Hand-over after the visit to the spare-parts distributor

They want an automated stacker crane that stores and fetches totes in a narrow aisle of existing racking, because pickers on ladders can't keep up. Other sites would follow, so plan on 40 machines a year.

**Load.** Totes 600 x 400 mm, up to 280 mm high, 100 kg full. The 600 mm side lies across the aisle. Slots are on both sides, and a stored tote must stand at least 40 mm behind the rack's face.

**Aisle.** 850 mm clear between rack faces. The underside of the racks' top ties is 3,320 mm above the floor, and the ties may be used. Shelves run from 700 to 2,300 mm. The first aisle has a 9 m floor plot for everything, and needs at least 3 m of travel. Later aisles are much longer.

**Pace.** 5 m/s along the aisle where length allows, with 3 m/s² loaded; 2 m/s lifting; a full tote moves in or out at 1 m/s. Stop within 3 mm of a slot.

**Mass.** The upper-floor slab allows 900 kg for the machine and its first track.

**Duty.** Two million store or fetch cycles. Dry, dusty hall, 5 to 35 °C, concrete floor.

**Supply.** 400 V three-phase, 15 kW for the drives.

**Safety.** EN 528. A loaded lift must not fall whatever fails in its lifting gear, even with the power off. Running into the aisle's end at full speed must not wreck the machine.

**Service.** Their own fitters change worn wheels in the aisle.

**Cost.** Works cost of €40,000 at most, with the first track. Processes and suppliers are open.

**Design reasoning**

**What has to be moved and stopped**

I budget 680 kg: 550 kg of crane and 130 kg of short track. Adding up the pieces gives more, about 775 kg, of which 610 kg moves. I size for the heavier figure, so 710 kg with a tote. At 3 m/s² that needs 710 x 3 = 2.13 kN; an emergency stop at 4 m/s² needs 2.84 kN. At 5 m/s it carries ½ x 710 x 25 = 8.9 kJ into the aisle's end. A hydraulic buffer of 500 mm stroke takes that with about 20 kN. A short rubber block would multiply the force.

Two masts would be stiffer, but a second one with guide, foot and pedestal weighs about 125 kg and uses up the slab's whole allowance. I take one: a 120 x 160 x 4 tube with a 60 mm square spine behind it. The worst case is a buffer hit with the carriage at the top. 20 kN slows 710 kg at 28 m/s². At the foot, 211 kg of loaded carriage at 2.2 m gives 13 kN m, the mast with its head about 5 and the overhanging load 1.2. Over the 150 cm³ of tube and spine together that is about 130 MPa, so even a swing to twice that stays below the yield of S355.

**Grip without weight**

Driving one of the two carrying wheels is cheapest. It bears about 3.5 kN, so the emergency stop would need a friction coefficient of 0.8, which dusty polyurethane won't give. A toothed belt along the floor would grip, but its cost grows with every metre of the later aisles. So two horizontal wheels pinch the rail's web, and the grip no longer depends on weight.

Each wheel hangs on an arm that pivots 205 mm behind it. A tie rod 102 mm in front draws the arms together through 24 disc springs. 2.8 kN at the rod gives 2.8 x 307 / 205 = 4.2 kN at each wheel. The rail's push on a wheel acts 105 mm beside the arm's pivot, so it changes the pinch by 105 / 205 of itself: less when the crane is pushed toward its drive end, more the other way. At worst, acceleration needs a friction coefficient of 1.07 / 3.65 = 0.29, and the emergency stop 1.42 / 3.47 = 0.41. The rod passes freely through the base's nose, so the pair floats and the guide rollers take none of the pinch. The price is upkeep: 1 mm of wear on both treads opens the stack by 3 mm of its 8.8 mm squeeze, about a third of the force, so the nut needs resetting.

The wheels are 210 mm. With the 10 mm web their axes stand 220 mm apart, and the 200 mm wide reducers above them clear each other by 20 mm; 180 mm wheels would make them collide. Each side has a 15 N m servo on a 6:1 reducer. Together they give 2 x 15 x 6 x 0.95 / 0.105 = 1.63 kN continuously and 4.1 kN at peak. At 3,000 rpm the machine runs 5.5 m/s.

The rail needs two parallel faces for the pinch and a head to hold the machine down. An aluminium extrusion gives both without milling, and 264 m a year can carry a die. Four hooks with counter-rollers reach under its head, because a hard stop tries to lift one end. Two 160 mm idle wheels carry the weight. Side rollers steer at the floor and on a rail under the racks' ties. A tote 770 mm out alone loads the top rollers with 981 x 0.77 / 3.19 = 240 N.

**A lift that can't fall**

The loaded carriage weighs 211 kg, or 2.07 kN. The same servo on a 12:1 reducer and a 48-tooth pulley gives 15 x 12 x 0.95 / 0.0764 = 2.24 kN and 2.0 m/s. A wire rope wanders along its drum as it winds, and needs greasing; a 50 mm steel-corded toothed belt returns inside the mast and runs dry. Its clamps hold 5.9 kN against the motor's peak of 5.67 kN. With 2 kN of pretension a run could see up to 7.67 kN, which they don't hold, so the drive's current must be limited to give at most 3.9 kN at the belt; normal acceleration at 2 m/s² needs only 2.5 kN.

A motor brake can't help if the belt parts. A governor with its own rope therefore trips two roller catches at 2.6 m/s, without current. They pinch the 12 mm steel guide bar from both sides.

**Reaching further than its own length**

The tote's centre must travel at least 765 mm; I take 770. One moving stage 600 mm long would leave its supports entirely, so there are two, each moving 385 mm. A rack drives the middle stage and two leaf chains double its motion for the platen. A single central pinion would lose the 600 mm rack after 300 mm, so two stand 106 mm to each side of the middle and one always holds. The 2.4 N m servo through 20:1 gives 720 N at the rack and 0.94 m/s, thus 1.88 m/s at the platen. At full reach three rollers on each side still hold the middle stage. Taking only the outer two, 180 mm apart, the end ones share 981 x 665 / 180 = 3.6 kN, so I run them in quenched and tempered 42CrMo4 tracks.

**Making forty a year**

The cost aim rules out castings: forty sets don't repay patterns. Base, mast and carriage are sawn S355 hollow sections and laser-cut plate, welded, with the seats that matter bored afterwards. The cost aim also makes travel and hoist share one servo type. Shafts, hubs and pins are turned, and treads are moulded onto their hubs. Roller cheeks and fork walls are 7075, to keep the lifted mass down. Cabinet and guards are folded sheet. Reducers, bearings, safety gear, buffers and switchgear are bought.

**Power and position**

A trailing cable would have to be dragged and flexed along the whole of a long aisle, so four sprung shoes take current from a conductor rail. Four cables of 6 to 8 mm reach the carriage through a chain that bends at 62 mm. They leave the cabinet by its roof; the travel and hoist motors' cables run in a tray beside the beam. Polyurethane wheels creep and the belt stretches, so two lasers measure the true positions along and up.

**Putting it together and changing wheels**

Track and rear buffer first. The base, complete with wheels, pinch arms and hoist, then runs on from the open front end, and the front buffer shuts it in. The mast goes up, the carriage is lowered over the guide from above, and the head closes it. Belt, cabinet and wiring follow, then the top rail.

An idle wheel lifts out through a window in the beam, once the hooks' eccentric rollers are turned down, the beam is jacked just clear of the rail and the axle is drawn. Above the front wheel the travel laser's bracket must come off first, and above the rear one the cables must be moved aside. For a drive wheel the tie rod comes out, the arm swings clear, and the wheel drops 54 mm off its shaft, with 60 mm of room below if the crane is parked between two rail clips.

**Against the brief**

- Payload 100 kg: the drives carry it; the fork's sag at full reach is to be tested.
- Tote height 280 mm: met, the height barrier stands 312 mm above the mat.
- Tote 40 mm behind the face: met with the tote centred, 45 mm on both sides. Not met for certain off centre: the beams at the platen's ends stand 12 mm outside it, so 33 mm could pass. They must move to within 5 mm, or the tote must be centred as it is loaded.
- 850 mm aisle: met, but the conductor stands' feet clear the rack line by only 5 mm.
- Under the ties at 3,320 mm: met, the top rail bolts against them.
- Shelves 700 to 2,300 mm: met in height, 593 to 2,588 mm between limit switches. The fork also needs a gap under each tote, 266 mm wide and more than 74 mm deep; whether the shelves leave it must be asked of the buyer.
- Plot and travel: met, 7.92 m over the buffers and 3.55 m between them.
- 5 m/s: geared for it, to be tested in a long aisle. The first aisle allows about 3.2 m/s. Its braking zones of 1.7 m suit that; at 5 m/s they must be about twice as long.
- 3 m/s²: met by the motors; the friction is to be tested on a dusty rail.
- Lift 2 m/s: met, with nothing to spare.
- Fork 1 m/s: met, 1.88 m/s available.
- 3 mm at the slot: to be tested; the travel laser still needs a reflector at the aisle's front end.
- 900 kg: met on the sum of 775 kg; to be weighed.
- 15 kW: met in rated power, 3 x 4.7 + 0.75 = 14.85 kW. Missed for moments in a long aisle: accelerating near 5 m/s while the lift accelerates near 2 m/s takes 2.13 x 5 + 2.5 x 2 = 15.7 kW before losses, so the controller must stagger the two.
- Two million cycles: to be tested. The weld toes behind the mast's pedestal are the first to inspect. Tread life is also open.
- Dust and 5 to 35 °C: to be tested. The ball bearings are sealed, but the fork's gears and chains are open. The floor rails are bolted down only at their joint, and must slide under their clips as they expand.
- No fall, full-speed end stop, EN 528: provided for, to be tested and assessed.
- Wheel changes in the aisle: provided for, to be tried by their fitters.
- €40,000: not costed. Shared servos, welded plate and tube, and bought units serve it.

design.py (build123d, millimetres) builds the pieces and their assembly, and ends with product, the parts list, where each made piece names the folder of its shop programs. Its other words: bodies: what moves as one, the first standing still; joins: how the copies of a body hold; joints: a tree, each at 0 in the pose drawn; stops: copies that meet at the end of a range; loops: pins that close a linkage; couples: gears, screws, belts and cables; springs: their two ends; cables: drawn only; order: each copy with the way it comes from, and how far; show: about six seconds of the product at work; stands: false if it is held, hung or bolted down; mounted: what a wall, door or bench holds; carries: the load of its use; yearly: how many are made in a year; spec: the ratings, loads, sizes and flows of such a product; drives: what moves each axis; tools: tool points with their payload. Part 1 of 6:

FILE: design.py
"""Single-mast mini-load stacker crane with a rail-pinching drive, on a short aisle of its track."""

import math
from collections import namedtuple

from build123d import *


RIGHT, BACK, UP = Vector(1, 0, 0), Vector(0, 1, 0), Vector(0, 0, 1)
LEFT, FRONT, DOWN = -RIGHT, -BACK, -UP
HERE, CUT, SIDES = Location(), Mode.SUBTRACT, (-1, 1)


def at(point, z=UP, x=None):
    """A frame at point with its z along z. A frame that lies down has its y upward, unless x is given."""
    return Location(Plane(point, x_dir=x or (RIGHT if abs(z.Z) > 0.9 else UP.cross(z)), z_dir=z))


def grid(xs, ys, zs):
    return [(x, y, z) for x in xs for y in ys for z in zs]


def pair(half, middle=0):
    return (middle - half, middle + half)


# ---- Fasteners. A row of bolts: what they clamp is grip thick, their heads bear at heads and face along way.
# Every screw, stud and plain nut in metal is set with thread locker, but for the earth points.
Bolts = namedtuple("Bolts", "kind m length grip way heads")
SOCKET, HEX, SUNK, BUTTON = "Socket screw", "Hex bolt", "Countersunk screw", "Button screw"
STANDARD = {SOCKET: "ISO4762", HEX: "ISO4017", SUNK: "ISO10642", BUTTON: "ISO7380",
            "Nut": "ISO4032", "Thin nut": "ISO4035", "Nylon nut": "ISO7040", "Washer": "ISO7089"}
PITCH = {3: 0.5, 4: 0.7, 5: 0.8, 6: 1, 8: 1.25, 10: 1.5, 12: 1.75, 16: 2}
CLEARANCE = {3: 3.4, 4: 4.5, 5: 5.5, 6: 6.6, 8: 9, 10: 11, 12: 13.5, 16: 17.5}
SOCKET_HEAD = {3: (5.5, 2.5), 4: (7, 3), 5: (8.5, 4), 6: (10, 5), 8: (13, 6), 10: (16, 8), 12: (18, 10)}  # across, key
BUTTON_HEAD = {4: (7.6, 2.5), 5: (9.5, 3), 6: (10.5, 4), 8: (14, 5)}  # across, key
HEX_HEAD = {6: (10, 4), 8: (13, 5.3), 10: (16, 6.4), 12: (18, 7.5), 16: (24, 10)}  # across flats, high
NUT_HEIGHT = {6: 5.2, 10: 8.4, 16: 14.8}
WASHER, HEAVY_WASHER = {10: (10.5, 20, 2), 14: (15, 28, 2.5), 16: (17, 30, 3), 20: (21, 37, 3)}, (13, 30, 6)
DRILL_POINT = 0.3  # length of a 118 degree point, in diameters
LEAD_IN = 0.5
BEARING_6208, BEARING_6204 = (40, 80, 18), (20, 47, 14)  # ISO 15: bore, outside, width; rings that turn sit on k5 or in N7
Key = namedtuple("Key", "w h length shaft hub")  # DIN 6885 A, with the keyways' depths
WHEEL_KEY, SHAFT_KEY, GEAR_KEY = Key(12, 8, 45, 5, 3.3), Key(10, 8, 50, 5, 3.3), Key(6, 6, 32, 3.5, 2.8)
# Stud rollers to ISO 7063. An eccentric one has a collar (diameter, length) that is set off its axis by THROW.
Follower, THROW = namedtuple("Follower", "d w gap stud pitch length thread collar", defaults=[None]), 1
KR35, KR22 = Follower(35, 18, 0.8, 16, 1.5, 32.5, 17), Follower(22, 12, 0.6, 10, 1, 23, 12)
KRE35, COUNTER_ROLLER = KR35._replace(collar=(20, 14)), Follower(80, 25, 6, 20, 1.5, 40.5, 21, (24, 18))
SENSOR_D, SENSOR_PITCH, MAGNET = 12, 1, (5.5, 20, 6)  # barrel sensors to IEC 60947-5-2; their magnets: bore, outside, high
MAGNET_BOLT = Bolts(BUTTON, 5, 12, MAGNET[2], UP, [(0, 0, MAGNET[2])])

# ---- Track
RAIL_LENGTH, RAIL_JOINT, RAIL_TOP = 3300, -800, 140
RAIL_HEAD, RAIL_HEAD_T, RAIL_WEB, RAIL_FOOT, RAIL_FOOT_T = 85, 14, 10, 120, 10  # web and foot
SOLE_W, SOLE_L, SOLE_T, SOLE_PITCH = 220, 50, 10, 400
RAIL_H = RAIL_TOP - SOLE_T
RAILS = [at((0, RAIL_JOINT, SOLE_T), way) for way in (FRONT, BACK)]
RAIL_DOWEL, RAIL_DOWELS = 8, grid(pair(25), [RAIL_H - RAIL_HEAD_T / 2], [0])
SOLE_Y = [RAIL_JOINT + k * SOLE_PITCH for k in range(-8, 9) if k]
# A clip stands on its heel and its lip only, so that a third of its anchor's pull nips the rail's foot.
ANCHOR_X, CLIP_H, CLIP_L, CLIP_HEEL, CLIP_RELIEF = 80, 22, 40, (14, 24), 2
# Both rails are bolted to the plate under their joint, which takes the drive's force; they expand from there
JOINT_PLATE, JOINT_PLATE_L, JOINT_ANCHORS = Pos(0, RAIL_JOINT), 160, grid(pair(90), pair(35), [SOLE_T])
JOINT_BOLTS = Bolts(SOCKET, 10, 20, RAIL_FOOT_T + WASHER[10][2], UP,
                    grid(pair(50), pair(22, RAIL_JOINT) + pair(58, RAIL_JOINT), [SOLE_T + RAIL_FOOT_T + WASHER[10][2]]))
ZONE_X, ZONE_LEAD = 82, 67  # a magnet on that plate opens the zone of each aisle end, 1.7 m before the buffer
ZONE_MAGNETS = [JOINT_PLATE * Pos(s * ZONE_X, s * ZONE_LEAD, SOLE_T) for s in SIDES]
# Hydraulic buffers on anchored stands take the loaded crane's 8.9 kJ from full speed with 20 kN
AISLE_END, AISLE_BUFFER_Z, AISLE_STROKE = 2820, 230, 500  # the buffer's pad from the joint; its axis; its stroke
AISLE_PAD, AISLE_ROD, AISLE_FLANGE, AISLE_BODY = (60, 25), 28, (90, 14), (62, 600)  # across, long
STOP_W, STOP_T, STOP_RIB, STOP_RIB_T, STOP_RIB_X = 116, 10, (190, 250), 5, 47
STOP_FROM_JOINT = AISLE_END + AISLE_PAD[1] + AISLE_STROKE + AISLE_FLANGE[1]
STOPS = [at((0, RAIL_JOINT + s * STOP_FROM_JOINT, 0), UP, RIGHT * s) for s in SIDES]
STOP_FACE, STOP_ANCHORS = at((0, 0, AISLE_BUFFER_Z), FRONT), grid(pair(48), (-24, 235), [SOLE_T])
STOP_BOLTS = Bolts(SOCKET, 10, 25, AISLE_FLANGE[1], UP, grid(pair(33), pair(33), [AISLE_FLANGE[1]]))
BUFFER_D, BUFFER_H, BUFFER_STUD, TOP_BUFFER_D, TOP_BUFFER_H = 75, 50, 15, 40, 40  # the lift's
TOP_RAIL_Z, TOP_RAIL_W, TOP_RAIL_H, TOP_RAIL_T, TOP_RAIL_L = 3260, 80, 60, 6, 3000
# The racks' top ties hold the top rail by screws that lie flush, 20 above the rollers
TIE_SCREWS = Bolts(SUNK, 8, 30, TOP_RAIL_T, FRONT, grid(pair(25), [TOP_RAIL_H - TOP_RAIL_T], range(100, TOP_RAIL_L, 1400)))
CONDUCTOR_X, CONDUCTOR_Z, CONDUCTOR_W, CONDUCTOR_H, CONDUCTOR_L = -370, 170, 35, 140, 3000
POLES, POLE_SLOT, POLE_FLOOR, COPPER_T = (-48, -16, 16, 48), 10, 13, 5
CONDUCTOR_JOINT = at((CONDUCTOR_X, RAIL_JOINT, CONDUCTOR_Z))
CONDUCTORS = [CONDUCTOR_JOINT * Pos(0, y) for y in pair(CONDUCTOR_L / 2)]
JOINER_L, JOINER_T, SLEEVE_T, SLEEVE_L = 60, 2, 3, 40  # the cap, the joint's cover and the feed box reach over the housing
END_CAP, FEED_BOX = (CONDUCTOR_JOINT * Pos(0, y) for y in pair(CONDUCTOR_L))
FEED_L = 110
FEED_GLAND = at((CONDUCTOR_W / 2, FEED_L, 0), BACK)
HANGER_T, HANGER_W, HANGER_CLAW = 10, 24, 5
STAND_X, STAND_H, STAND_W, STAND_D, STAND_T, STAND_PITCH, STAND_ANCHOR = CONDUCTOR_X - HANGER_T, 265, 60, 35, 3, 600, 32
STAND_FOOT_T = 6
STAND_Y = [RAIL_JOINT + (k - 4.5) * STAND_PITCH for k in range(10)]
HANGERS = [at((CONDUCTOR_X, y, CONDUCTOR_Z)) for y in STAND_Y]
HANGER_BOLT = Bolts(SOCKET, 6, 12, STAND_T, LEFT, [(-HANGER_T - STAND_T, 0, 0)])

# ---- Base: a box beam on two idle wheels
BEAM_W, BEAM_H, BEAM_WALL, BEAM_FRONT, BEAM_REAR, BEAM_Z = 120, 160, 6, 250, 1840, 235
BEAM_BOTTOM, BEAM_TOP = pair(BEAM_H / 2, BEAM_Z)
BEAM = at((0, BEAM_FRONT, BEAM_Z))
CAP_T, TREAD_T = 10, 8
IDLER_D, IDLER_W, IDLER_Y, WHEEL_WINDOW = 160, 50, (345, 1730), (64, 170, 11)
IDLER_Z = RAIL_TOP + IDLER_D / 2
# With the beam jacked just clear of the rail and its axle drawn, a wheel lifts out through the window under its cover.
COVER_T, WHEEL_COVERS = 1.5, [Pos(0, y, BEAM_TOP) for y in IDLER_Y]
WHEEL_COVER_BOLTS = Bolts(BUTTON, 5, 8, COVER_T, UP, grid(pair(41), pair(60), [COVER_T]))
AXLE_SEAT, AXLE_HEAD = 50, 8
AXLE_NECK = BEAM_W / 2 - BEARING_6208[2]
# Turned pieces are lists of (diameter, length) from z = 0: the outside, then the bore.
# The axle's flange is screwed to one wall. The cup slides in the other, so the bolt clamps the bearings whatever the beam's width.
WHEEL_AXLE = ([(77, AXLE_HEAD), (AXLE_SEAT - 0.05, AXLE_NECK), (40, 50)], [])
AXLE_CUP = ([(AXLE_SEAT - 0.05, AXLE_HEAD + AXLE_NECK)], [(13.5, 34), (40.05, 16)])
AXLE_BOLT = Bolts(SOCKET, 12, 55, 36, UP, [(0, 0, BEAM_W / 2 + AXLE_HEAD)])
AXLE_FLANGE_BOLTS = Bolts(SOCKET, 6, 16, AXLE_HEAD, DOWN, grid(pair(23), pair(23), [0]))
AXLE = at((BEAM_W / 2 + AXLE_HEAD, 0, 0), LEFT)
IDLER_HUB = ([(IDLER_D - 2 * TREAD_T, IDLER_W)], [(70, 7), (80, 36), (83.5, 2.65), (80, 4.35)])
ROLLER_D, ROLLER_W, ROLLER_NECK = 140, 24, 48
ROLLER_X = (RAIL_WEB + ROLLER_D) / 2
ROLLER_HUB = ([(ROLLER_D - 2 * TREAD_T, ROLLER_W)], [(41, 5), (47, 14), (49.5, 1.85), (47, 3.15)])
# The pin's bolt hole is off its axis: a hook spanner turns the roller onto the rail's web before the bolt is tightened.
ROLLER_PIN, ROLLER_PIN_BORE, ROLLER_THROW, SPANNER_HOLE = ([(28, ROLLER_NECK), (20, 13.5)], []), 12.5, 1.5, 4.5
SPANNER_SPOT = (0, -ROLLER_PIN[0][0][0] / 2, ROLLER_NECK / 3)
ROLLER_GRIP = ROLLER_NECK + BEARING_6204[2] + HEAVY_WASHER[2]
ROLLER_BOLT = Bolts(SOCKET, 12, 80, ROLLER_GRIP, UP, [(0, ROLLER_THROW, ROLLER_GRIP)])
ROLLER_PLATE_T, ROLLER_OFFSET = 12, -50
ROLLER_PLATE_Z = BEAM_BOTTOM - ROLLER_PLATE_T
ROLLER_PLATES = [at((0, 560, ROLLER_PLATE_Z)), at((0, 1530, ROLLER_PLATE_Z), UP, LEFT)]
GUIDE_ROLLERS = [at((x, ROLLER_OFFSET, 0), DOWN) for x in pair(ROLLER_X)]
# Each hook carries an eccentric counter-roller, set just under the rail's head.
# A pair rolls under 2 kN in a hard stop; its studs hold the 19 kN of a run into the buffer at 220 MPa.
HOOK_X, HOOK_OFFSET, HOOK_T, HOOK_W, HOOK_H, HOOK_GAP = 46, 65, 25, 60, 78, 0.1
HOOK_EYE = RAIL_TOP - RAIL_HEAD_T - HOOK_GAP - COUNTER_ROLLER.d / 2 - ROLLER_PLATE_Z
HOOKS = [at((s * HOOK_X, HOOK_OFFSET, 0), RIGHT * s) for s in SIDES]
HOOK_BOLTS = Bolts(SOCKET, 10, 90, HOOK_H, FRONT, grid(pair(21), [-HOOK_H], [HOOK_T / 2]))
NOSE_W, NOSE_H, NOSE_Z, NOSE_FLANGE_T = 30, 70, 225, 12
END_W, END_LOW, END_HIGH, END_T, FRONT_END, REAR_END = 140, -65, 47, 8, -170, 1920
ENDS = [at((0, FRONT_END + END_T, NOSE_Z), FRONT), at((0, REAR_END - END_T, NOSE_Z), BACK)]
END_BOLTS = Bolts(HEX, 8, 20, END_T, UP, grid(pair(54), (-17, 22), [END_T]))
BRUSH_T, BRUSH_H = 8, 25
BRUSH = at((0, -47.5, END_T))
BRUSH_BOLTS = Bolts(BUTTON, 5, 16, BRUSH_T, UP, grid(pair(42), [BRUSH.position.Y], [END_T + BRUSH_T]))
TRAVEL = (RAIL_JOINT - AISLE_END - FRONT_END, RAIL_JOINT + AISLE_END - REAR_END)

# ---- Servo motors: lengths of flange, body, brake and encoder; spigot, bolt circle and shaft to IEC 60072
Servo = namedtuple("Servo", "side flange body brake encoder spigot circle bolt shaft reach bearing")
BIG_SERVO = Servo(120, 20, 238, 50, 54, 110, 145, 8, 24, 50, (25, 52, 15))
FORK_SERVO = Servo(80, 8, 74, 28, 22, 70, 90, 5, 19, 35, (20, 37, 9))
ADAPTER_T = 12

# ---- Pinch drive
DRIVE_D, DRIVE_W, DRIVE_Z, TRAVEL_RATIO = 210, 55, 60, 6
DRIVE_X = (RAIL_WEB + DRIVE_D) / 2
ARM_T, ARM_LOW, ARM_GAP, ARM_IN, ARM_OUT, ARM_FRONT, ARM_BORE = 20, 170, 67, -78, 97, -138, 100
ARM_HIGH = ARM_LOW + ARM_T + ARM_GAP
ARM_TOP = ARM_HIGH + ARM_T
# The pinch twists each arm with 690 N m: 23 MPa on its two steel-backed bushes, which bear 140
PIVOT_Y, PIVOT_D, BUSH_D, BUSH_L, BUSH_FLANGE, PIVOT_BAR_L, PIVOT_BAR_W = 205, 30, 34, 26, (42, 2), 280, 70
PIVOT_BAR_H, PIVOT_GROOVE = ARM_GAP - 2 * BUSH_FLANGE[1] - 0.2, (28.6, 1.6)
PIVOT_BAR_Z = ARM_LOW + ARM_T + (ARM_GAP - PIVOT_BAR_H) / 2
PIVOT_PIN = ([(38, 6), (PIVOT_D - 0.04, ARM_TOP - ARM_LOW + 0.1), PIVOT_GROOVE, (PIVOT_D - 0.04, 3.3)], [])
NOSE = at((0, FRONT_END + END_T + NOSE_FLANGE_T, NOSE_Z))
TIE_Y, TIE_LEFT, TIE_LENGTH, TIE_HOLE = -102, -100, 260, 21  # the rod passes its holes with room to swing
BLOCK_T, BLOCK_W, BLOCK_X, REAR_BLOCK_Y = 30, 60, 55, 120
BLOCK_SPOTS = [(BLOCK_X - DRIVE_X, TIE_Y), (0, REAR_BLOCK_Y)]  # outward and back from the wheel's axis
BLOCK_BOLTS = [Bolts(SOCKET, 10, 35, ARM_T, way, grid([0], pair(20), [z]))
               for way, z in ((DOWN, -ARM_T), (UP, ARM_GAP + ARM_T))]
# The rod joins the two arms and passes freely through the nose: the pair floats, and each wheel presses only against the other.
TIE_SEAT, WASHER_SEAT, CLAMP_SWING = BLOCK_X + BLOCK_T / 2, (37.3, 1.5), 0.7
SPRING_SEAT = TIE_SEAT - WASHER_SEAT[1] + WASHER[20][2]
DISCS, STACK_LENGTH = 24, 50  # DIN 2093 A 31.5 in series, 58.8 free: 2.8 kN at the rod, 4.2 kN at each wheel
TIE_WASHER = (17, 40, 6)  # DIN 7349: it seats the last disc's outer rim
HOUSING_Z, HOUSING_LIP, BEARING_SPAN = 125, 6, 132
BEARING_HOUSING = ([(ARM_BORE - 0.04, ARM_LOW + ARM_T - HOUSING_Z), (110, ARM_GAP), (ARM_BORE - 0.04, 14)],
                   [(70, HOUSING_LIP), (80, BEARING_SPAN), (83.5, 2.65), (80, 5.35)])
# The shaft ends inside the hub, so that a wheel that is swung clear of the rail drops off it above the floor
HUB_RECESS = (56, 16)
SHAFT_Z = DRIVE_Z + HUB_RECESS[1] + 1
DRIVE_SHAFT = ([(39.97, 53), (40, 19), (48, BEARING_SPAN - 36), (40, 20), (34.97, 90)], [])
DRIVE_KEYS = [(WHEEL_KEY, 40, 26.5), (SHAFT_KEY, 35, 244)]  # key, shaft diameter, place along the shaft
HUB_LENGTH = HOUSING_Z + HOUSING_LIP - DRIVE_Z
DRIVE_HUB = ([(DRIVE_D - 2 * TREAD_T, DRIVE_W), (56, HUB_LENGTH - DRIVE_W)], [HUB_RECESS, (40, HUB_LENGTH - HUB_RECESS[1])])
END_WASHER_T = 8
END_WASHER = ([(54, END_WASHER_T)], [(13.5, END_WASHER_T)])
SHAFT_BOLT = Bolts(SOCKET, 12, 30, END_WASHER_T + 1, DOWN, [(0, 0, -END_WASHER_T - 1)])
GEARBOX_W, GEARBOX_H, GEARBOX_FLANGE, GEARBOX_FLANGE_T, GEARBOX_SEAM = 198, 193, 144, 14, 98
TRAVEL_INPUT = Pos(0, 0, GEARBOX_H)
GEARBOX_BOLTS = Bolts(SOCKET, 10, 45, ARM_T + GEARBOX_FLANGE_T, DOWN, grid(pair(60), pair(60), [-ARM_T]))
GEARBOX_CAP, GEARBOX_CAP_W, BREATHER = at((21, -GEARBOX_W / 2, 137), FRONT), 42, (-52, -74, 177)
NOSE_SENSOR_HOLES, WINDOW_X, NOSE_PLUG = [(66, -105), (86, -105)], 84, (70, -73, 42)
LIMIT_X, LIMIT_Y, LIMIT_Z, LIMIT_T, FLAG_X, REAR_FLAG_X, FLAG_LEAD = 258, -62, 192, 4, 289.5, -176.5, 20
LIMIT_SWITCH = at((LIMIT_X, LIMIT_Y, LIMIT_Z), LEFT)
REAR_LIMIT = at((-149, 1810, BEAM_BOTTOM), DOWN, FRONT)  # each final limit meets its flag 50 before the buffer
FLAGS = [at((FLAG_X, LIMIT_Y + TRAVEL[0] + FLAG_LEAD, 0), UP, LEFT), Pos(REAR_FLAG_X, REAR_LIMIT.position.Y + TRAVEL[1] - FLAG_LEAD)]

# ---- Mast
MAST_W, MAST_D, MAST_WALL, MAST_FRONT, MAST_LOW, MAST_TOP = 120, 160, 4, 450, 575, 3015
SPINE, SPINE_WALL, GUIDE_W, GUIDE_T, GUIDE_END = 60, 6, 120, 12, 10
GUIDE_Y = MAST_FRONT + MAST_D + SPINE
MAST_SPINE = at((0, GUIDE_Y - SPINE / 2, MAST_LOW))
GUIDE = at((0, GUIDE_Y, MAST_LOW + GUIDE_END))
GUIDE_BOLTS = Bolts(SUNK, 6, 20, GUIDE_T, BACK, grid(pair(14), [GUIDE_Y + GUIDE_T], range(MAST_LOW + 60, MAST_TOP, 290)))
FOOT_W, FOOT_FRONT, FOOT_REAR, FOOT_T, FLANGE_T = 220, -65, 235, 20, 10  # front and rear from the mast's face
PEDESTAL_TOP = at((0, MAST_FRONT, MAST_LOW - 2 * FOOT_T))
MAST_FOOT, MAST_FLANGE = at((0, MAST_FRONT, MAST_LOW - FOOT_T)), at((0, MAST_FRONT, MAST_TOP))
FOOT_BOLTS = Bolts(HEX, 16, 40, FOOT_T, UP, grid(pair(35), [410], [MAST_LOW]) + grid(pair(88), (410, 530, 650), [MAST_LOW]))
MAST_DOWEL, FOOT_DOWELS = 10, grid(pair(88), [20], [0])
CABLE_WAY_Y, CABLE_WAY_D, MAST_CABLES = 490, 30, pair(4)
HEAD_T, HEAD_CHEEK_T, HEAD_H, HEAD_FRONT, HEAD_REAR, TOP_ROLLER_Y = 12, 10, 178, -160, 90, 530
HEAD_Z = MAST_TOP + FLANGE_T
HEAD_BASE = at((0, MAST_FRONT, HEAD_Z))
HEAD_BOLTS = Bolts(SOCKET, 12, 25, FLANGE_T, DOWN, grid(pair(88), (445, 575), [MAST_TOP]))

# ---- Hoist
BELT_W, BELT_PITCH, PULLEY_TEETH, PULLEY_W, PULLEY_FLANGE, HOIST_RATIO = 50, 10, 48, 62, 160, 12  # AT10
PULLEY_R = PULLEY_TEETH * BELT_PITCH / math.tau
BELT_TIP, BELT_LAND, BELT_BACK = 73, 75.5, 77.5  # radii round a pulley
HOIST_Y, HOIST_Z, HEAD_PULLEY_Z = 625, 425, 3125
PEDESTAL_X, PEDESTAL_T, PEDESTAL_FRONT_T, PEDESTAL_BORE, PEDESTAL_EXIT_Z = 48, 12, 10, 80, 345
PEDESTAL_H = PEDESTAL_TOP.position.Z - BEAM_TOP
PEDESTAL_SIDES = [at((x, HOIST_Y, HOIST_Z), RIGHT) for x in (-PEDESTAL_X, PEDESTAL_X - PEDESTAL_T)]
PEDESTAL_FRONT = at((0, MAST_FRONT, BEAM_TOP), FRONT)
PEDESTAL_REAR = 92
HOIST_GUARD = at((0, HOIST_Y + PEDESTAL_REAR, BEAM_TOP), BACK)
HOIST_GUARD_BOLTS = Bolts(BUTTON, 5, 8, COVER_T, BACK,
                          grid(pair(PEDESTAL_X - PEDESTAL_T / 2), [HOIST_GUARD.position.Y + COVER_T], pair(90, HOIST_Z)))
FLANGE_BEARING, INSERT_RING = at((-PEDESTAL_X, HOIST_Y, HOIST_Z), LEFT), (1.5, 44.4)  # UCF207
FLANGE_BEARING_BOLTS = Bolts(SOCKET, 12, 30, 16, LEFT, grid([-PEDESTAL_X - 16], pair(46, HOIST_Y), pair(46, HOIST_Z)))
HOIST_SHAFT_X = 1 - PEDESTAL_X - INSERT_RING[1]
HOIST_SHAFT = ([(34.98, PULLEY_W / 2 - HOIST_SHAFT_X), (45, 12), (34.97, 110)], [])
HOIST_KEYS = [(SHAFT_KEY, 35, -HOIST_SHAFT_X), (SHAFT_KEY, 35, 200)]
SPACER_L = PEDESTAL_X + INSERT_RING[0] - PULLEY_W / 2
HOIST_SPACER = ([(45, SPACER_L)], [(35.2, SPACER_L)])
HOIST_GEARBOX = at((PEDESTAL_X, HOIST_Y, HOIST_Z), RIGHT)
HOIST_INPUT = at((-150, 0, 78), LEFT, UP)
HOIST_GEARBOX_BOLTS = Bolts(SOCKET, 10, 25, 14, RIGHT, grid([PEDESTAL_X + 14], pair(70, HOIST_Y), pair(70, HOIST_Z)))
HEAD_PULLEY = ([(PULLEY_FLANGE, 4), (2 * BELT_TIP, PULLEY_W - 8), (PULLEY_FLANGE, 4)],
               [(70, 13), (80, 36), (83.5, 2.65), (80, 10.35)])
PULLEY_HOLE, PULLEY_HOLES_R = 16, 57

# ---- Carriage
FRAME_W, FRAME_LOW, FRAME_TOP, FRAME_TUBE, FRAME_WALL, FRAME_Y = 590, 390, 530, 60, 5, (772, 1360)
CROSS_TUBES = [at((0, y, (FRAME_LOW + FRAME_TOP) / 2)) for y in FRAME_Y]
BEARER_X, BEARER_TOP, BEARER_WALL = 200, 460, 6
BEARERS = [at((x, FRAME_Y[0] + FRAME_TUBE / 2, BEARER_TOP - FRAME_TUBE / 2)) for x in pair(BEARER_X)]
SADDLE_T, SADDLE_RIM, SADDLE_REACH = 6, 13, 170  # a plate round the front tube takes each bearer's moment off its thin face
BACK_T, RIB_T, RIB_X, RIB_H = 12, 8, 54, 400
RIB_RIM, RIB_TAIL = 15, 70  # each rib reaches over the front tube and is welded down its rear wall
BACK_Y = FRAME_Y[0] - FRAME_TUBE / 2 - BACK_T
BACK_PLATE = at((0, BACK_Y + BACK_T, FRAME_LOW), FRONT)
CHEEK_T, CHEEK_H, CHEEK_D, CHEEK_TOP, CHEEK_NOTCH, ROLLER_PLAY = 30, 356, 100, 985, 42, 0.1
CHEEK_X, CHEEK_Z = (GUIDE_W + KR35.d) / 2 + ROLLER_PLAY, CHEEK_TOP - CHEEK_H / 2
CHEEKS = [at((s * (CHEEK_X - CHEEK_T / 2), BACK_Y, CHEEK_Z), RIGHT * s, BACK) for s in SIDES]
FACE_ROLLER_Y, FACE_ROLLER_Z = pair((GUIDE_T + KR35.d) / 2 + ROLLER_PLAY, GUIDE_Y + GUIDE_T / 2), pair(110, CHEEK_Z)
EDGE_ROLLER_Y, EDGE_ROLLER_Z = 686, pair(158, CHEEK_Z)
NOTCH_X, NOTCH_Y, NOTCH_R = EDGE_ROLLER_Y - BACK_Y, CHEEK_H / 2 - CHEEK_NOTCH, 6.5
ROLLER_SEATS = [(grid([FACE_ROLLER_Y[1] - BACK_Y], [z - CHEEK_Z for z in FACE_ROLLER_Z], [0]), UP, CHEEK_T),
                (grid([NOTCH_X], [z - CHEEK_Z for z in EDGE_ROLLER_Z], [CHEEK_T / 2]), RIGHT, -NOTCH_X)]  # mouths, way, depth
# The play is set by the front rollers, which are eccentric, and across the guide by the right cheek, which slides in slots.
ECCENTRIC_SEATS, NUT_POCKET = grid([FACE_ROLLER_Y[0] - BACK_Y], [z - CHEEK_Z for z in FACE_ROLLER_Z], [CHEEK_T]), (36, 8)
CHEEK_GRIP, CHEEK_SLOT = BACK_T + WASHER[10][2], 15
CHEEK_BOLTS = Bolts(SOCKET, 10, 35, CHEEK_GRIP, BACK,
                    grid(pair(CHEEK_X), [BACK_Y + CHEEK_GRIP], pair(134, CHEEK_Z) + pair(66, CHEEK_Z)))
# Safety gear: a steel block in each cheek's notch. Lifted by its lever, a knurled roller wedges between the guide and a sprung taper.
# The block floats on two shoulder screws: its spring keeps the jaw off the guide until the roller draws it on
CHEEK_NECK, CATCH_FLOAT, CATCH_H, CATCH_JAW = 15, 3, 96, 1
CATCH_X, CATCH_Y = (GUIDE_W / 2 - 18, CHEEK_X + CHEEK_T / 2), (GUIDE_Y - 20, BACK_Y - CHEEK_NECK - CATCH_FLOAT)
CATCH_ROLLER_D, CATCH_ROLLER_W, CATCH_TAPER, CATCH_PIN, CATCH_SHAFT, CATCH_SHAFT_Y, CATCH_SIDE_T = 18, 15, 8, 6, 12, 778, 4
CATCH, CATCH_ROLLER_Y = Pos(0, 0, CHEEK_Z), GUIDE_Y + GUIDE_T + 1.5 + CATCH_ROLLER_D / 2
CATCH_SIDE_X, CATCH_LEVER_X, CATCH_LEVER_W = 95, 100, 22
CATCH_RISE, CATCH_SLIDE, CATCH_COLLAR = 24, 8, (12, 3)  # as the roller climbs the taper, its pin slides out along the lever
SHOULDER_D, SHOULDER_M, SHOULDER_THREAD, CATCH_SHOULDER = 10, 8, 13, BACK_T + CHEEK_NECK + CATCH_FLOAT  # ISO 7379
CATCH_BOLTS = Bolts("Catch screw", SHOULDER_M, CATCH_SHOULDER + SHOULDER_THREAD, CATCH_SHOULDER, BACK,
                    grid(pair(CHEEK_X), [BACK_Y + BACK_T], pair(33, CHEEK_Z)))
CATCH_SPRING, CATCH_SPRING_L, CATCH_SPRING_FREE, CATCH_POCKET = (1.6, 10, 5.5), 16, 18.5, 12.5  # wire, coil, turns
CATCH_SPRING_SEAT = at((CHEEK_X, BACK_Y - CHEEK_NECK - CATCH_SPRING_L, 0), BACK)
# The governor's rope runs with the carriage, whatever the belt does; at 2.6 m/s downward it stops, and pulls the levers up.
ROPE_X, ROPE_D, ROPE_WHEEL_R, ROPE_WHEEL_W, ROPE_AXLE = -124, 4, 60, 12, 15
GOVERNOR_RISE, GOVERNOR_FOOT = 80, (-38, -16)
GOVERNOR, ROPE_TENSIONER = (at((ROPE_X, CATCH_ROLLER_Y - ROPE_WHEEL_R, z), LEFT) for z in (HEAD_Z + HEAD_T + GOVERNOR_RISE, BEAM_Z))
GOVERNOR_BOLTS = Bolts(SOCKET, 8, 25, HEAD_T, DOWN, grid([ROPE_X - sum(GOVERNOR_FOOT) / 2], (636, 670), [HEAD_Z]))
ROPE_TENSIONER_BOLTS = Bolts(SOCKET, 6, 12, 5, LEFT, grid([-BEAM_W / 2 - 5], pair(82, ROPE_TENSIONER.position.Y), [BEAM_Z]))
# Each belt end lies in 16 teeth, good for 5.9 kN, and is squeezed between its clamp plate and its block.
CLAMP_W, CLAMP_H, CLAMP_T, CLAMP_Z, CLAMP_BLOCK_W, TAKE_UP = 75, 160, 15, (685, 870), 80, 25
CLAMP_BLOCK_T = BACK_Y - HOIST_Y - BELT_BACK
CLAMP_BLOCKS = [at((0, BACK_Y, z), FRONT) for z in CLAMP_Z]
CLAMP_BOLTS = Bolts(SUNK, 8, 40, CLAMP_BLOCK_T + BELT_BACK - BELT_LAND, DOWN, grid(pair(30), range(-60, 61, 40), [0]))
# The lower block slides in slots, with its clamp left tight; a bolt between two lugs draws it up to a pretension of 2 kN.
TENSION_LUG, MOUNT_X, MOUNT_Z = (50, 30, 25), 15, 40
TENSION_LUGS = [Pos(0, BACK_Y + BACK_T + TENSION_LUG[1] / 2, z - s * MOUNT_Z) for s, z in zip(SIDES, CLAMP_Z)]
MOUNT_BOLTS, LUG_BOLTS = (Bolts(SOCKET, 10, length, grip, BACK, grid(pair(MOUNT_X), [BACK_Y + grip], (CLAMP_Z[0] - z, CLAMP_Z[1] + z)))
                          for length, grip, z in ((35, CHEEK_GRIP, MOUNT_Z), (65, BACK_T + TENSION_LUG[1], -MOUNT_Z)))
TENSION_BOLT = Bolts(HEX, 10, 150, CLAMP_Z[1] - CLAMP_Z[0] - 2 * MOUNT_Z + TENSION_LUG[2], DOWN,
                     [TENSION_LUGS[0].position + DOWN * TENSION_LUG[2] / 2])
BACK_HOLES = [(x, z - FRAME_LOW) for bolts in (CHEEK_BOLTS, CATCH_BOLTS, MOUNT_BOLTS, LUG_BOLTS) for x, _, z in bolts.heads]
BACK_SLOTS = [([(x, y) for x, y in BACK_HOLES if x > MOUNT_X], CHEEK_SLOT, 0),  # middles, length, angle
              ([(x, y + TAKE_UP / 2) for x, y in BACK_HOLES if abs(x) == MOUNT_X and y < CHEEK_Z - FRAME_LOW],
               CLEARANCE[10] + TAKE_UP, 90)]
SLACK_SWITCH, SLACK_CASE = at((0, BACK_Y, 1000), FRONT), (30, 55, 16)  # the taut belt holds its plunger in
SLACK_BOLTS = Bolts(SOCKET, 4, 20, BACK_T, BACK, grid(pair(10), [BACK_Y + BACK_T], [SLACK_SWITCH.position.Z]))
TOP_BUFFERS = grid(pair(CHEEK_X), [BACK_Y - 22], [HEAD_Z])
LIFT = (BEAM_TOP + BUFFER_H - FRAME_LOW, HEAD_Z - TOP_BUFFER_H - CHEEK_TOP)
LIFT_ZONE = 650  # speed is watched this far from each end
LIFT_ZONE_SWITCH = at((CHEEK_X + CHEEK_T / 2, GUIDE_Y - 28, CHEEK_Z - 70), RIGHT)
LIFT_MAGNETS = [at((SPINE / 2, LIFT_ZONE_SWITCH.position.Y, LIFT_ZONE_SWITCH.position.Z + end - s * LIFT_ZONE), RIGHT)
                for s, end in zip(SIDES, LIFT)]
PROFILE, GUARD_X, GUARD_Z, SLOT_LIP = 30, 265, 970, 2.5  # 30 x 30 profile, slot 8
GUARD_BOLT = Bolts(BUTTON, 6, 20, FRAME_WALL, DOWN, [(0, 0, -FRAME_WALL)])
WING_Z, WING_T, WING_EYE, SLOT_NUT_PITCH, BARRIER_Z = 610, 3, (-42, 40), 24, 915
WING_BOLTS = Bolts(BUTTON, 5, 10, WING_T, UP, grid([0], pair(SLOT_NUT_PITCH / 2), [WING_T]))
BARRIER_BOLTS = Bolts(SOCKET, 5, 25, 18, UP, grid([0], pair(SLOT_NUT_PITCH / 2), [18]))
BOX_L, BOX_W, BOX_H, BOX_WALL, BOX_BOSS, BOARD_T = 210, 64, 42, 3, 9, 1.6
JUNCTION_BOX = at((0, FRAME_Y[1], FRAME_TOP))
BOX_BOLTS = Bolts(BUTTON, 5, 10, BOX_WALL, UP, grid(pair(45), [FRAME_Y[1]], [FRAME_TOP + BOX_WALL]))
LID_BOLTS = Bolts(SOCKET, 3, 10, BOX_WALL, UP, grid(pair(BOX_L / 2 - 5), pair(BOX_W / 2 - 5), [BOX_H + BOX_WALL]))
BOX_PORTS, BOX_PORT_Z = range(-84, 85, 14), 28
SENSOR_BOARD, SENSOR_PLUG_Y, SENSOR_TRUNK = (BOX_L - 24, 54), -12, (-56, 18)
SENSOR_BOARD_BOLTS = Bolts(SOCKET, 3, 8, BOARD_T, UP, grid((0, *pair(SENSOR_BOARD[0] / 2 - 5)), pair(22), [BOARD_T]))

# ---- Telescopic fork; its y is measured from its own centre line
FORK = at((0, 1100, 0))
FORK_L, FORK_TOP, STAGE_STROKE, FORK_RATIO = 600, 600, 390, 20
WORK_STROKE = STAGE_STROKE - 5  # short of the stops, it sets a 600 tote down 45 behind the rack's face
# A rubber mat holds the tote along the fork, and two flared guides hold it along the aisle.
MAT_T, TOTE_ROOM, TOTE_GUIDE_L, TOTE_GUIDE_W, TOTE_GUIDE_T, TOTE_GUIDE_Z, TOTE_FLARE = 3, 410, 560, 30, 15, 618, (65, 15)
TOTE_GUIDE, GUIDE_LEG_T, SLOT_SENSOR = Pos(0, -(TOTE_ROOM + TOTE_GUIDE_W) / 2, TOTE_GUIDE_Z), 12, (44, 120)
GUIDE_LEGS = [at((x - GUIDE_LEG_T / 2, TOTE_GUIDE.position.Y, BEARER_TOP), RIGHT) for x in pair(BEARER_X)]
TOTE_GUIDE_BOLTS = Bolts(SUNK, 6, 25, TOTE_GUIDE_T, UP, grid(pair(BEARER_X), [TOTE_GUIDE.position.Y], [TOTE_GUIDE_Z + TOTE_GUIDE_T]))
WALL_IN, WALL_T, WALL_TOP, FORK_FOOT_T = 55, 15, 566, 12
WALL_OUT, WALL_LOW = WALL_IN + WALL_T, BEARER_TOP + FORK_FOOT_T
TRACK, TRACK_GAP, TRACK_Z, GROOVE_W, GROOVE_D = 35, 2, 552.5, 22.3, 12
GROOVE_FLARE = (12, 1)  # long and deep: it leads each roller back into its groove
TRACK_Y, TRACK_TOP = WALL_OUT + TRACK_GAP + TRACK / 2, TRACK_Z + TRACK / 2
FORK_ROLLER_X = (-285, -195, -105, 105, 195, 285)
# Acetal pads on the grooves' floors guide the stages sideways, and keep the rollers' studs 0.65 clear of them.
SIDE_PAD_X, SIDE_PAD_H, SIDE_PAD_LEAD = (-262, -128, 0, 128, 262), TRACK_GAP + GROOVE_D - 0.15, 1.5
SIDE_PAD = ([(18, SIDE_PAD_H), (KR22.stud + 0.08, 10)], [])
MIDDLE_T, PLATEN_T, SKIRT_T, SKIRT_H = 8, 10, 15, 50
SKIRT_Y, PLATEN_Z = TRACK_Y + TRACK / 2 + TRACK_GAP + SKIRT_T / 2, FORK_TOP - PLATEN_T
PLATEN_W = 2 * (SKIRT_Y + KR22.length + 1) - SKIRT_T
# At this angle both pinions fit the rack's pitch, and stand far enough apart for one to hold it at each end of the stroke.
MODULE, PINION_TEETH, GEAR_TEETH, GEAR_W, BACKLASH, PINION_ANGLE, RACK_H = 2, 48, 60, 20, 0.15, 78.8, 20
RACK_GAPS = 97
PINION_PHASE = ((90 - PINION_ANGLE) * (1 + GEAR_TEETH / PINION_TEETH) + 180 / PINION_TEETH) % (360 / PINION_TEETH)
GEAR_CENTRES = MODULE * (PINION_TEETH + GEAR_TEETH) / 2
PINION_X = GEAR_CENTRES * math.sin(math.radians(PINION_ANGLE))
PINION_Z = TRACK_TOP - RACK_H + MODULE - MODULE * PINION_TEETH / 2
GEAR_Z = PINION_Z - GEAR_CENTRES * math.cos(math.radians(PINION_ANGLE))
FORK_GEAR = ([(MODULE * (GEAR_TEETH + 2), GEAR_W), (40, 30)], [(20, GEAR_W + 30)])
FORK_PINION = ([(MODULE * (PINION_TEETH + 2), GEAR_W)], [(20.96, GEAR_W)])
PIN_END, THRUST_T = WALL_IN - GEAR_W / 2, WASHER[14][2]
PINION_PIN = ([(24, PIN_END - 0.1), (14.96, GEAR_W + THRUST_T + 0.2), (14.3, 1.1), (14.96, PIN_END - THRUST_T - 1.2)], [])
WALLS = [at((0, s * WALL_IN, WALL_LOW), BACK * s) for s in SIDES]
FORK_FEET = [at((x, 0, BEARER_TOP)) for x in pair(BEARER_X)]
FORK_GEARBOX, FORK_INPUT, FORK_SPIGOT, GEAR_KEY_Z = at((0, -WALL_OUT, GEAR_Z), FRONT), Pos(0, 0, 90), 60, -52
TIE_T, TIE_X, SHEAVE_X, SHEAVE_Z, SHEAVE_R, CHAIN_Y, SHEAVE_BLOCK_X = 20, 288, 270, 561, 23, 31, (-40, 25)
FORK_STOP_X = STAGE_STROKE - SHEAVE_X - SHEAVE_BLOCK_X[0] + TIE_T / 2
HALF_TURNS = [HERE, Rot(0, 0, 180)]  # the two chains and their fittings are alike, turned about the fork's middle
FORK_TIE, FORK_STOP = (at((-x - TIE_T / 2, 0, WALL_LOW), RIGHT) for x in (TIE_X, FORK_STOP_X))
SHEAVE_BLOCK, CHAIN_BLOCK = at((SHEAVE_X, 18.5, TRACK_TOP)), at((-285, CHAIN_Y, PLATEN_Z))
CHAIN_BLOCK_L, CHAIN_BLOCK_T = 24, 11
SHEAVE_AXIS = at((SHEAVE_X, CHAIN_Y - 5, SHEAVE_Z), BACK)
# Leaf chain AL 222, 177 pitches. Its low anchor is set between two nuts, and takes up 2 % of its length.
LEAF_PITCH, LEAF_H, LEAF_W, LEAF_PIN, LEAF_LOOP, ANCHOR_HEAD, ANCHOR_PIN_Z, CHAIN_TAKE_UP = 6.35, 5, 4, 2.3, 100, 12, 8.5, 22
LOW_ANCHOR = at((TIE_T / 2 - TIE_X + CHAIN_TAKE_UP, CHAIN_Y, SHEAVE_Z - SHEAVE_R), RIGHT)
HIGH_ANCHOR = at((CHAIN_BLOCK.position.X + CHAIN_BLOCK_L / 2, CHAIN_Y, SHEAVE_Z + SHEAVE_R), RIGHT)
SHEAVE = ([(50, 2.75), (2 * SHEAVE_R - 5, 4.3), (50, 2.75)], [(10, 9.8)])
TRACKS, SKIRTS = [at((0, y, TRACK_Z)) for y in pair(TRACK_Y)], [at((0, y, PLATEN_Z)) for y in pair(SKIRT_Y)]
MIDDLE_PLATE, PLATEN = at((0, 0, TRACK_TOP)), at((0, 0, PLATEN_Z))
FORK_BOLTS = Bolts(SOCKET, 6, 20, FORK_FOOT_T, UP, grid(pair(10, -BEARER_X) + pair(10, BEARER_X), pair(144), [WALL_LOW]))
SPACER_RISE, BELLY_X, BELLY_D = 6, 160, 60
GEAR_GUARD = at((0, 0, WALL_LOW + SPACER_RISE))
GEAR_GUARD_BOLTS = Bolts(BUTTON, 5, 8, COVER_T, DOWN, grid(pair(FORK_STOP_X), pair(20), [GEAR_GUARD.position.Z - COVER_T]))
WALL_BOLTS = Bolts(SUNK, 8, 30, FORK_FOOT_T, DOWN,
                   grid(pair(15, -BEARER_X) + pair(15, BEARER_X), pair(WALL_IN + WALL_T / 2), [BEARER_TOP]))
TIE_BOLTS = [Bolts(SOCKET, 8, 30, WALL_T, BACK * s, grid(pair(TIE_X) + pair(FORK_STOP_X), [s * WALL_OUT], (488, 512)))
             for s in SIDES]
PIN_BOLTS = [Bolts(SOCKET, 8, 30, WALL_T, BACK * s, grid(pair(PINION_X), [s * WALL_OUT], [PINION_Z])) for s in SIDES]
PINION_PINS = [at((x, -WALL_IN, PINION_Z), BACK) for x in pair(PINION_X)]
FORK_GEARBOX_BOLTS = Bolts(SOCKET, 6, 20, 8, FRONT, grid(pair(39), [-WALL_OUT - 8], pair(39, GEAR_Z)))
GEAR_BOLT = Bolts(SOCKET, 8, 16, 2.5, BACK, [(0, GEAR_W / 2 + 2, GEAR_Z)])
TRACK_BOLTS = Bolts(SOCKET, 6, 16, MIDDLE_T, UP, grid(range(-270, 271, 180), pair(TRACK_Y), [TRACK_TOP + MIDDLE_T]))
RACK_BOLTS = Bolts(SOCKET, 5, 14, MIDDLE_T, UP, grid(range(-225, 226, 150), [0], [TRACK_TOP + MIDDLE_T]))
SHEAVE_BLOCK_BOLTS = Bolts(SUNK, 5, 16, MIDDLE_T, UP, grid(pair(17, SHEAVE_X), [16], [TRACK_TOP + MIDDLE_T]))
PLATEN_STOP = Bolts(SOCKET, 6, 8, 0, UP,
                    [(CHAIN_BLOCK.position.X + CHAIN_BLOCK_L / 2 + STAGE_STROKE + 5, 19, TRACK_TOP + MIDDLE_T)])
SKIRT_BOLTS = Bolts(SUNK, 6, 25, PLATEN_T, UP, grid(range(-250, 251, 125), pair(SKIRT_Y), [FORK_TOP]))
CHAIN_BLOCK_BOLTS = Bolts(SUNK, 6, 20, PLATEN_T, UP, grid([CHAIN_BLOCK.position.X], pair(11, CHAIN_Y), [FORK_TOP]))

# ---- Sensor brackets, collector and cable tray
BRACKET_T, SENSOR_TIP, SENSOR_TAIL = 4, 27, 25
# The travel laser's reflector hangs on the aisle's gate, which is left out with the racks
LASER_BRACKETS = [at((0, MAST_FRONT - PEDESTAL_FRONT_T, 460), FRONT), at((-BEAM_W / 2, FRAME_Y[1] - 32, 240), LEFT, UP)]
LASERS = [at((0, 0, 60), BACK, RIGHT), at((0, 0, 60), BACK, DOWN)]  # along the aisle; upward
LASER_LENS, LASER_SOCKET = at((0, -52, 32), FRONT), (15, -35, 80)
LASER_BRACKET_BOLTS = Bolts(SOCKET, 6, 12, BRACKET_T, UP, grid(pair(14), [-30], [BRACKET_T]))
LASER_BOLTS = Bolts(SOCKET, 5, 12, BRACKET_T, FRONT, grid(pair(18), [-BRACKET_T], pair(18, 60)))
SWITCH_T, SWITCH_OUT, SWITCH_GAP = 2, 22, 2
SWITCH_BOLTS = Bolts(SOCKET, 5, 10, SWITCH_T, UP, grid(pair(14), [-16], [SWITCH_T]))
SWITCH = at((0, -SWITCH_T, SWITCH_OUT), FRONT)
SWITCH_BACK = SWITCH_GAP + SENSOR_TIP - SWITCH_T  # from what a switch senses to its bracket
ZONE_BRACKETS = [at((s * (ZONE_X - SWITCH_OUT), (FRONT_END + REAR_END) / 2, 76), RIGHT * s, FRONT * s) for s in SIDES]
ZONE_BOLTS = SWITCH_BOLTS._replace(heads=grid(pair(14), [-108], [SWITCH_T]))
# A slanted beam just outside each end of the platen is broken by a tote or a platen that is not home
GAP_SLANT, GAP_Z, GAP_OUT, GAP_SET_BACK = 8, 598, 32, 15
GAP_BOLTS = Bolts(BUTTON, 5, 8, SWITCH_T, UP, grid([0], pair(SLOT_NUT_PITCH / 2), [SWITCH_T]))
GAP_BRACKET = Rot(0, 0, GAP_SLANT - 90) * Pos(0, GAP_SET_BACK)
# The back plate's tabs slide past the lift's limit switches, and trip them this far before the buffers
LIMIT_LEAD, TAB_W = 15, 40
LOW_SWITCH = at((-BEAM_W / 2, BACK_Y + BACK_T + SWITCH_BACK, 280), LEFT, DOWN)
TOP_SWITCH = at((0, LOW_SWITCH.position.Y, HEAD_Z + HEAD_T), UP, LEFT)
CENTRE_X = 138  # a screw's head under the track is all that the centre switch can sense
CENTRE_FLAG = Bolts(SOCKET, 6, 8, 0, DOWN, [(CENTRE_X, TRACK_Y, TRACK_Z - TRACK / 2)])
CENTRE_SWITCH = at((CENTRE_X, WALL_OUT, TRACK_Z - TRACK / 2 - CENTRE_FLAG.m - SWITCH_BACK), BACK)
COLLECTOR_X, COLLECTOR_Y, COLLECTOR_WEB_Y, COLLECTOR_T = -265, 1100, 35, 6
COLLECTOR, COLLECTOR_ARM = at((COLLECTOR_X, COLLECTOR_Y, CONDUCTOR_Z)), at((-BEAM_W / 2, COLLECTOR_Y, 170))
COLLECTOR_ARM_BOLTS = Bolts(SOCKET, 6, 12, COLLECTOR_T, LEFT, grid([-BEAM_W / 2 - COLLECTOR_T], [COLLECTOR_Y + 70], (190, 240)))
COLLECTOR_BOLTS = Bolts(SOCKET, 8, 25, COLLECTOR_T, RIGHT, grid([COLLECTOR_X + COLLECTOR_T], [COLLECTOR_Y], (186, 226)))
SHOE_Y = -130
TRAY_W, TRAY_L, TRAY_T = 150, 1280, 1.5
TRAY = at((BEAM_W / 2, 400, 200))
TRAY_BOLTS = Bolts(BUTTON, 6, 8, TRAY_T, RIGHT, grid([BEAM_W / 2 + TRAY_T], range(440, 1680, 400), [280]))

# ---- Cabinet post and cable chain
POST, POST_WALL, POST_Y, POST_TOP, POST_CAP_T = 100, 5, 1530, 1990, 5
POST_FOOT_L, POST_FOOT_T, POST_PAD_T = 200, 12, 20
POST_PAD, POST_FOOT, CABINET_POST = (at((0, POST_Y, BEAM_TOP + z)) for z in (0, POST_PAD_T, POST_PAD_T + POST_FOOT_T))
POST_BOLTS = Bolts(SOCKET, 12, 30, POST_FOOT_T, UP, grid(pair(38), pair(78, POST_Y), [CABINET_POST.position.Z]))
TOP_ARM_X, TOP_ARM_W, TOP_ARM_H, TOP_ARM_WALL = (-250, 110), 80, 40, 5
TOP_ARM = at((0, POST_Y, POST_TOP + POST_CAP_T + TOP_ARM_H / 2))
TOP_ARM_BOLT = Bolts(HEX, 8, 12, 2, FRONT, [(TOP_ARM_X[1] - 22, POST_Y - TOP_ARM_W / 2 - 2, TOP_ARM.position.Z)])
RESISTOR, RESISTOR_L = at((-70, POST_Y, POST_TOP + POST_CAP_T + TOP_ARM_H)), 410
RESISTOR_BOLTS = Bolts(SOCKET, 5, 10, 3, UP, grid(pair(160, RESISTOR.position.X), pair(22, POST_Y), [RESISTOR.position.Z + 3]))
CHAIN_X, CHAIN_W, CHAIN_T, CHAIN_PITCH, CHAIN_KINK = -190, 92, 28, 33.3, 30  # a link folds from straight to the kink, in degrees
LINK_CHEEK, LINK_PIN, LINK_PLAY, LINK_BACK_BEND, LINK_BAR = 4, 10, 0.2, 1, (16, 3)
MOVING_LINKS, FIXED_LINKS, BENT_LINKS, CHAIN_LOOP_Z, CHAIN_CORES = 10, 31, 180 // CHAIN_KINK, 542, (27, 9, -9, -27)
CHAIN_CABLES = (8, 7, 6, 8)  # fork motor, encoder, brake, sensors: none bends tighter than 7.5 diameters
CHAIN_END, CHAIN_FLOOR, CHAIN_FEET, UPRIGHT_T = 50, 11, (20, 16), 10  # end brackets, the moving one first
UPRIGHT = at((CHAIN_X, FRAME_Y[1] + FRAME_TUBE / 2, FRAME_LOW), BACK)
UPRIGHT_BOLTS = Bolts(SUNK, 5, 16, UPRIGHT_T, BACK, grid(pair(20, CHAIN_X), [UPRIGHT.position.Y + UPRIGHT_T], (415, 505)))
CLEAT, CLEAT_OUT = at((CHAIN_X, FRAME_Y[1] - PROFILE / 2, GUARD_Z), FRONT), 17
CHAIN_R = CHAIN_PITCH / 2 / math.tan(math.radians(CHAIN_KINK / 2))
CHAIN_RUN_Y = pair(CHAIN_R, UPRIGHT.position.Y + UPRIGHT_T + CHAIN_FEET[0] + CHAIN_R)
CHAIN_TOP = [CHAIN_LOOP_Z + n * CHAIN_PITCH for n in (MOVING_LINKS, FIXED_LINKS)]
MOVING_CHAIN_END, FIXED_CHAIN_END = (at((CHAIN_X, y, z), LEFT, way) for y, z, way in zip(CHAIN_RUN_Y, CHAIN_TOP, (UP, DOWN)))
CHAIN_BOLTS = [Bolts(BUTTON, 6, 16, foot - CHAIN_FLOOR, BACK * -s, grid(pair(24, CHAIN_X), [y + s * CHAIN_FLOOR], [z + 28]))
               for s, foot, y, z in zip(SIDES, CHAIN_FEET, CHAIN_RUN_Y, CHAIN_TOP)]
STAY_H, STAY_T, STAY_Z, STAY_END, ANCHOR_BAR_Z = 60, 12, (785, 1115, 1445), -252, 1602
STAY_Y = CHAIN_RUN_Y[1] + CHAIN_FEET[1]
STAYS = [at((-POST / 2, STAY_Y, z)) for z in STAY_Z]
ANCHOR_BAR = at((-POST / 2, STAY_Y, ANCHOR_BAR_Z))
CHAIN_GUIDE, CHAIN_GUIDE_H, CHAIN_GUIDE_T = at((STAY_END, STAY_Y, 560)), 980, 2
CHAIN_GUIDE_BOLTS = Bolts(BUTTON, 6, 12, CHAIN_GUIDE_T, LEFT,
                          grid([STAY_END - CHAIN_GUIDE_T], [STAY_Y + STAY_T / 2], [z + d for z in STAY_Z for d in pair(18)]))
ROOF_X = (-70, -105, -140, -175, 25, 60, 132)  # glands: four for the chain, two for the resistor, one for the radio
RADIO, RADIO_H = at((POST / 2, POST_Y, 1810), RIGHT), 360
RADIO_PLUG = (0, RADIO_H / 2 + 42, ROOF_X[-1] - POST / 2)
RADIO_BOLTS = Bolts(SOCKET, 5, 10, 4, RIGHT, grid([POST / 2 + 4], pair(32, POST_Y), pair(150, RADIO.position.Z)))

# ---- Cabinet
CABINET_W, CABINET_D, CABINET_LOW, CABINET_TOP, SHEET_T, RETURN = 510, 300, 570, 1970, 1.5, 25
CABINET_Y, CABINET_H = POST_Y + POST / 2, CABINET_TOP - CABINET_LOW
CABINET_Z, WALL_Y = CABINET_LOW + CABINET_H / 2, CABINET_Y + SHEET_T
SHELL, FLOOR, ROOF = (at((0, CABINET_Y, z)) for z in (CABINET_LOW + SHEET_T, CABINET_LOW, CABINET_TOP - SHEET_T))
BACKING_BAR, BACKING_W, BACKING_L, BACKING_T = at((0, WALL_Y, CABINET_Z)), 80, 1260, 6
CABINET_BOLTS = Bolts(BUTTON, 5, 16, SHEET_T + BACKING_T, BACK,
                      grid(pair(28), [WALL_Y + BACKING_T], [CABINET_Z + z for z in range(-600, 601, 300)]))
PANEL_W, PANEL_H, PANEL_T, BOSS_H = 440, 1280, 4, 20
PANEL_Y = WALL_Y + BOSS_H + PANEL_T
PANEL = at((0, PANEL_Y - PANEL_T, CABINET_Z), BACK)
PANEL_BOLTS = Bolts(BUTTON, 8, 16, PANEL_T, BACK, grid(pair(205), [PANEL_Y], pair(625, CABINET_Z) + (CABINET_Z,)))
DOOR_D, DOOR_GAP, SEAL_W, SEAL_FREE = 15, 2, 20, 21  # the shut door squeezes its seal by 26%
DOOR = at((0, CABINET_Y + CABINET_D + DOOR_GAP + DOOR_D, CABINET_Z), BACK)
HINGES, DOOR_SWING = [Pos(-CABINET_W / 2 - 5.5, CABINET_Y + CABINET_D - 4, z) for z in pair(500, CABINET_Z)], (0, 200)
HINGE_H, HINGE_PIN = 30, ([(6, 30.1), (4, 0.75), (6, 2.15)], [])  # grooved for its clip, DIN 6799
LOCKS, STOP_BUTTON, ISOLATOR = grid([RETURN + 27 - CABINET_W / 2], pair(400), [0]), (-90, 250, 0), (90, 250, 0)
VENT_CUT, FAN_DEEP, VENTS = 125, 40, [(0, -560, 0), (0, 560, 0)]
VENT_BOLTS = Bolts(BUTTON, 4, 10, SHEET_T, DOWN, grid(pair(69), pair(69), [-SHEET_T]))
ENTRY_X, ENTRY_Y, ENTRY_HOLES, ENTRY_CUT = range(76, 221, 18), (1740, 1780), (9, 14.5), 168
ENTRY = at((sum(ENTRY_X) / len(ENTRY_X), sum(ENTRY_Y) / 2, CABINET_LOW))
ENTRY_BOLTS = Bolts(BUTTON, 4, 10, SHEET_T, UP,
                    grid(pair(ENTRY_CUT / 2 + 8, ENTRY.position.X), pair(38, ENTRY.position.Y), [CABINET_LOW + SHEET_T]))
GLAND_HOLE = 20.2  # M20 x 1.5 to EN 62444
ROOF_GLANDS = grid(ROOF_X, [CABINET_Y + 90], [CABINET_TOP])
TOWER = (228, CABINET_Y + 60, CABINET_TOP)
TOWER_D, TOWER_STEM, TOWER_BASE, LAMP_H = 38, 140, 210, 48
Case = namedtuple("Case", "w h d")
BIG_DRIVE, SMALL_DRIVE, MAINS_FILTER = Case(90, 250, 200), Case(50, 170, 170), Case(60, 200, 85)
BIG_DRIVES = [at((x, PANEL_Y, 1010), BACK) for x in (150, 45, -60)]
FORK_DRIVE, FILTER = at((-160, PANEL_Y, 1010), BACK), at((-160, PANEL_Y, 1270), BACK)
DIN_L, DIN_H, DIN_Z = 380, 7.5, (740, 1490, 1730)  # 35 mm top-hat rail to EN 60715
DIN_RAILS = [at((0, PANEL_Y, z), BACK) for z in DIN_Z]
DIN_BOLTS = Bolts(BUTTON, 4, 8, 1, BACK, grid(pair(175), [PANEL_Y + 1], DIN_Z))
MODULES = {  # case, and its places: x, and which rail
    "Mains terminals": (Case(50, 60, 48), [(-120, 0)]), "Sensor terminals": (Case(112, 60, 48), [(110, 0)]),
    "Earth terminals": (Case(70, 60, 48), [(-55, 0)]),
    "Circuit breaker": (Case(54, 85, 70), [(-135, 1)]), "Contactor": (Case(55, 90, 95), [(-60, 1), (5, 1)]),
    "Power supply": (Case(63, 125, 115), [(110, 1)]), "Controller": (Case(110, 100, 75), [(-30, 2)]),
    "Safety controller": (Case(68, 100, 110), [(-125, 2)]), "Input output module": (Case(70, 100, 75), [(65, 2)]),
    "Network switch": (Case(60, 100, 85), [(137, 2)])}
BRAKE_BOARD, STANDOFF_H, PLUG_H = (130, 80), 10, 7
BRAKE_SUPPLY, BRAKE_PLUGS = (40, 28), [(x, -27) for x in range(-39, 40, 26)]
BRAKE_BOARD_AT = at((70, PANEL_Y + STANDOFF_H, 1290), BACK)
BRAKE_BOARD_BOLTS = Bolts(SOCKET, 3, 6, BOARD_T, UP, grid(pair(60), pair(35), [BOARD_T]))
EARTH_BOLT = Bolts(HEX, 6, 16, SHEET_T, DOWN, [(-170, CABINET_Y + 170, CABINET_LOW)])
FRAME_STUD, FLOOR_STUD = (at((0, 1868, z), way, LEFT) for z, way in ((NOSE_Z + NOSE_H / 2, UP), (CABINET_LOW, DOWN)))
DOOR_STUD, STUD_L, STUD_COLLAR = DOOR * at((170, -420, -SHEET_T), DOWN, FRONT), 12, 0.8
EARTH_WASHER_T, LUG_T, LUG_L, LUG_D = 0.7, 1.1, 19, 7


# ---- Features

def drawn(corners, plane=Plane.XY):
    """A sketch through corners (x, y), or (x, y, radius) where they are rounded."""
    if sum(a[0] * b[1] - a[1] * b[0] for a, b in zip(corners, corners[1:] + corners[:1])) < 0:
        corners = corners[::-1]
    with BuildSketch(plane) as shape:
        Polygon(*[c[:2] for c in corners], align=None)
        for radius in sorted({c[2] for c in corners if c[2:] and c[2]}):
            spots = [c[:2] for c in corners if c[2:] == (radius,)]
            fillet([v for v in shape.vertices() if any(math.dist((v.X, v.Y), s) < 1e-4 for s in spots)], radius)
    return shape.sketch


def oblong(xs, ys, radius=0):
    return [(xs[0], ys[0], radius), (xs[1], ys[0], radius), (xs[1], ys[1], radius), (xs[0], ys[1], radius)]


def square(side, radius=0):
    return oblong(pair(side / 2), pair(side / 2), radius)
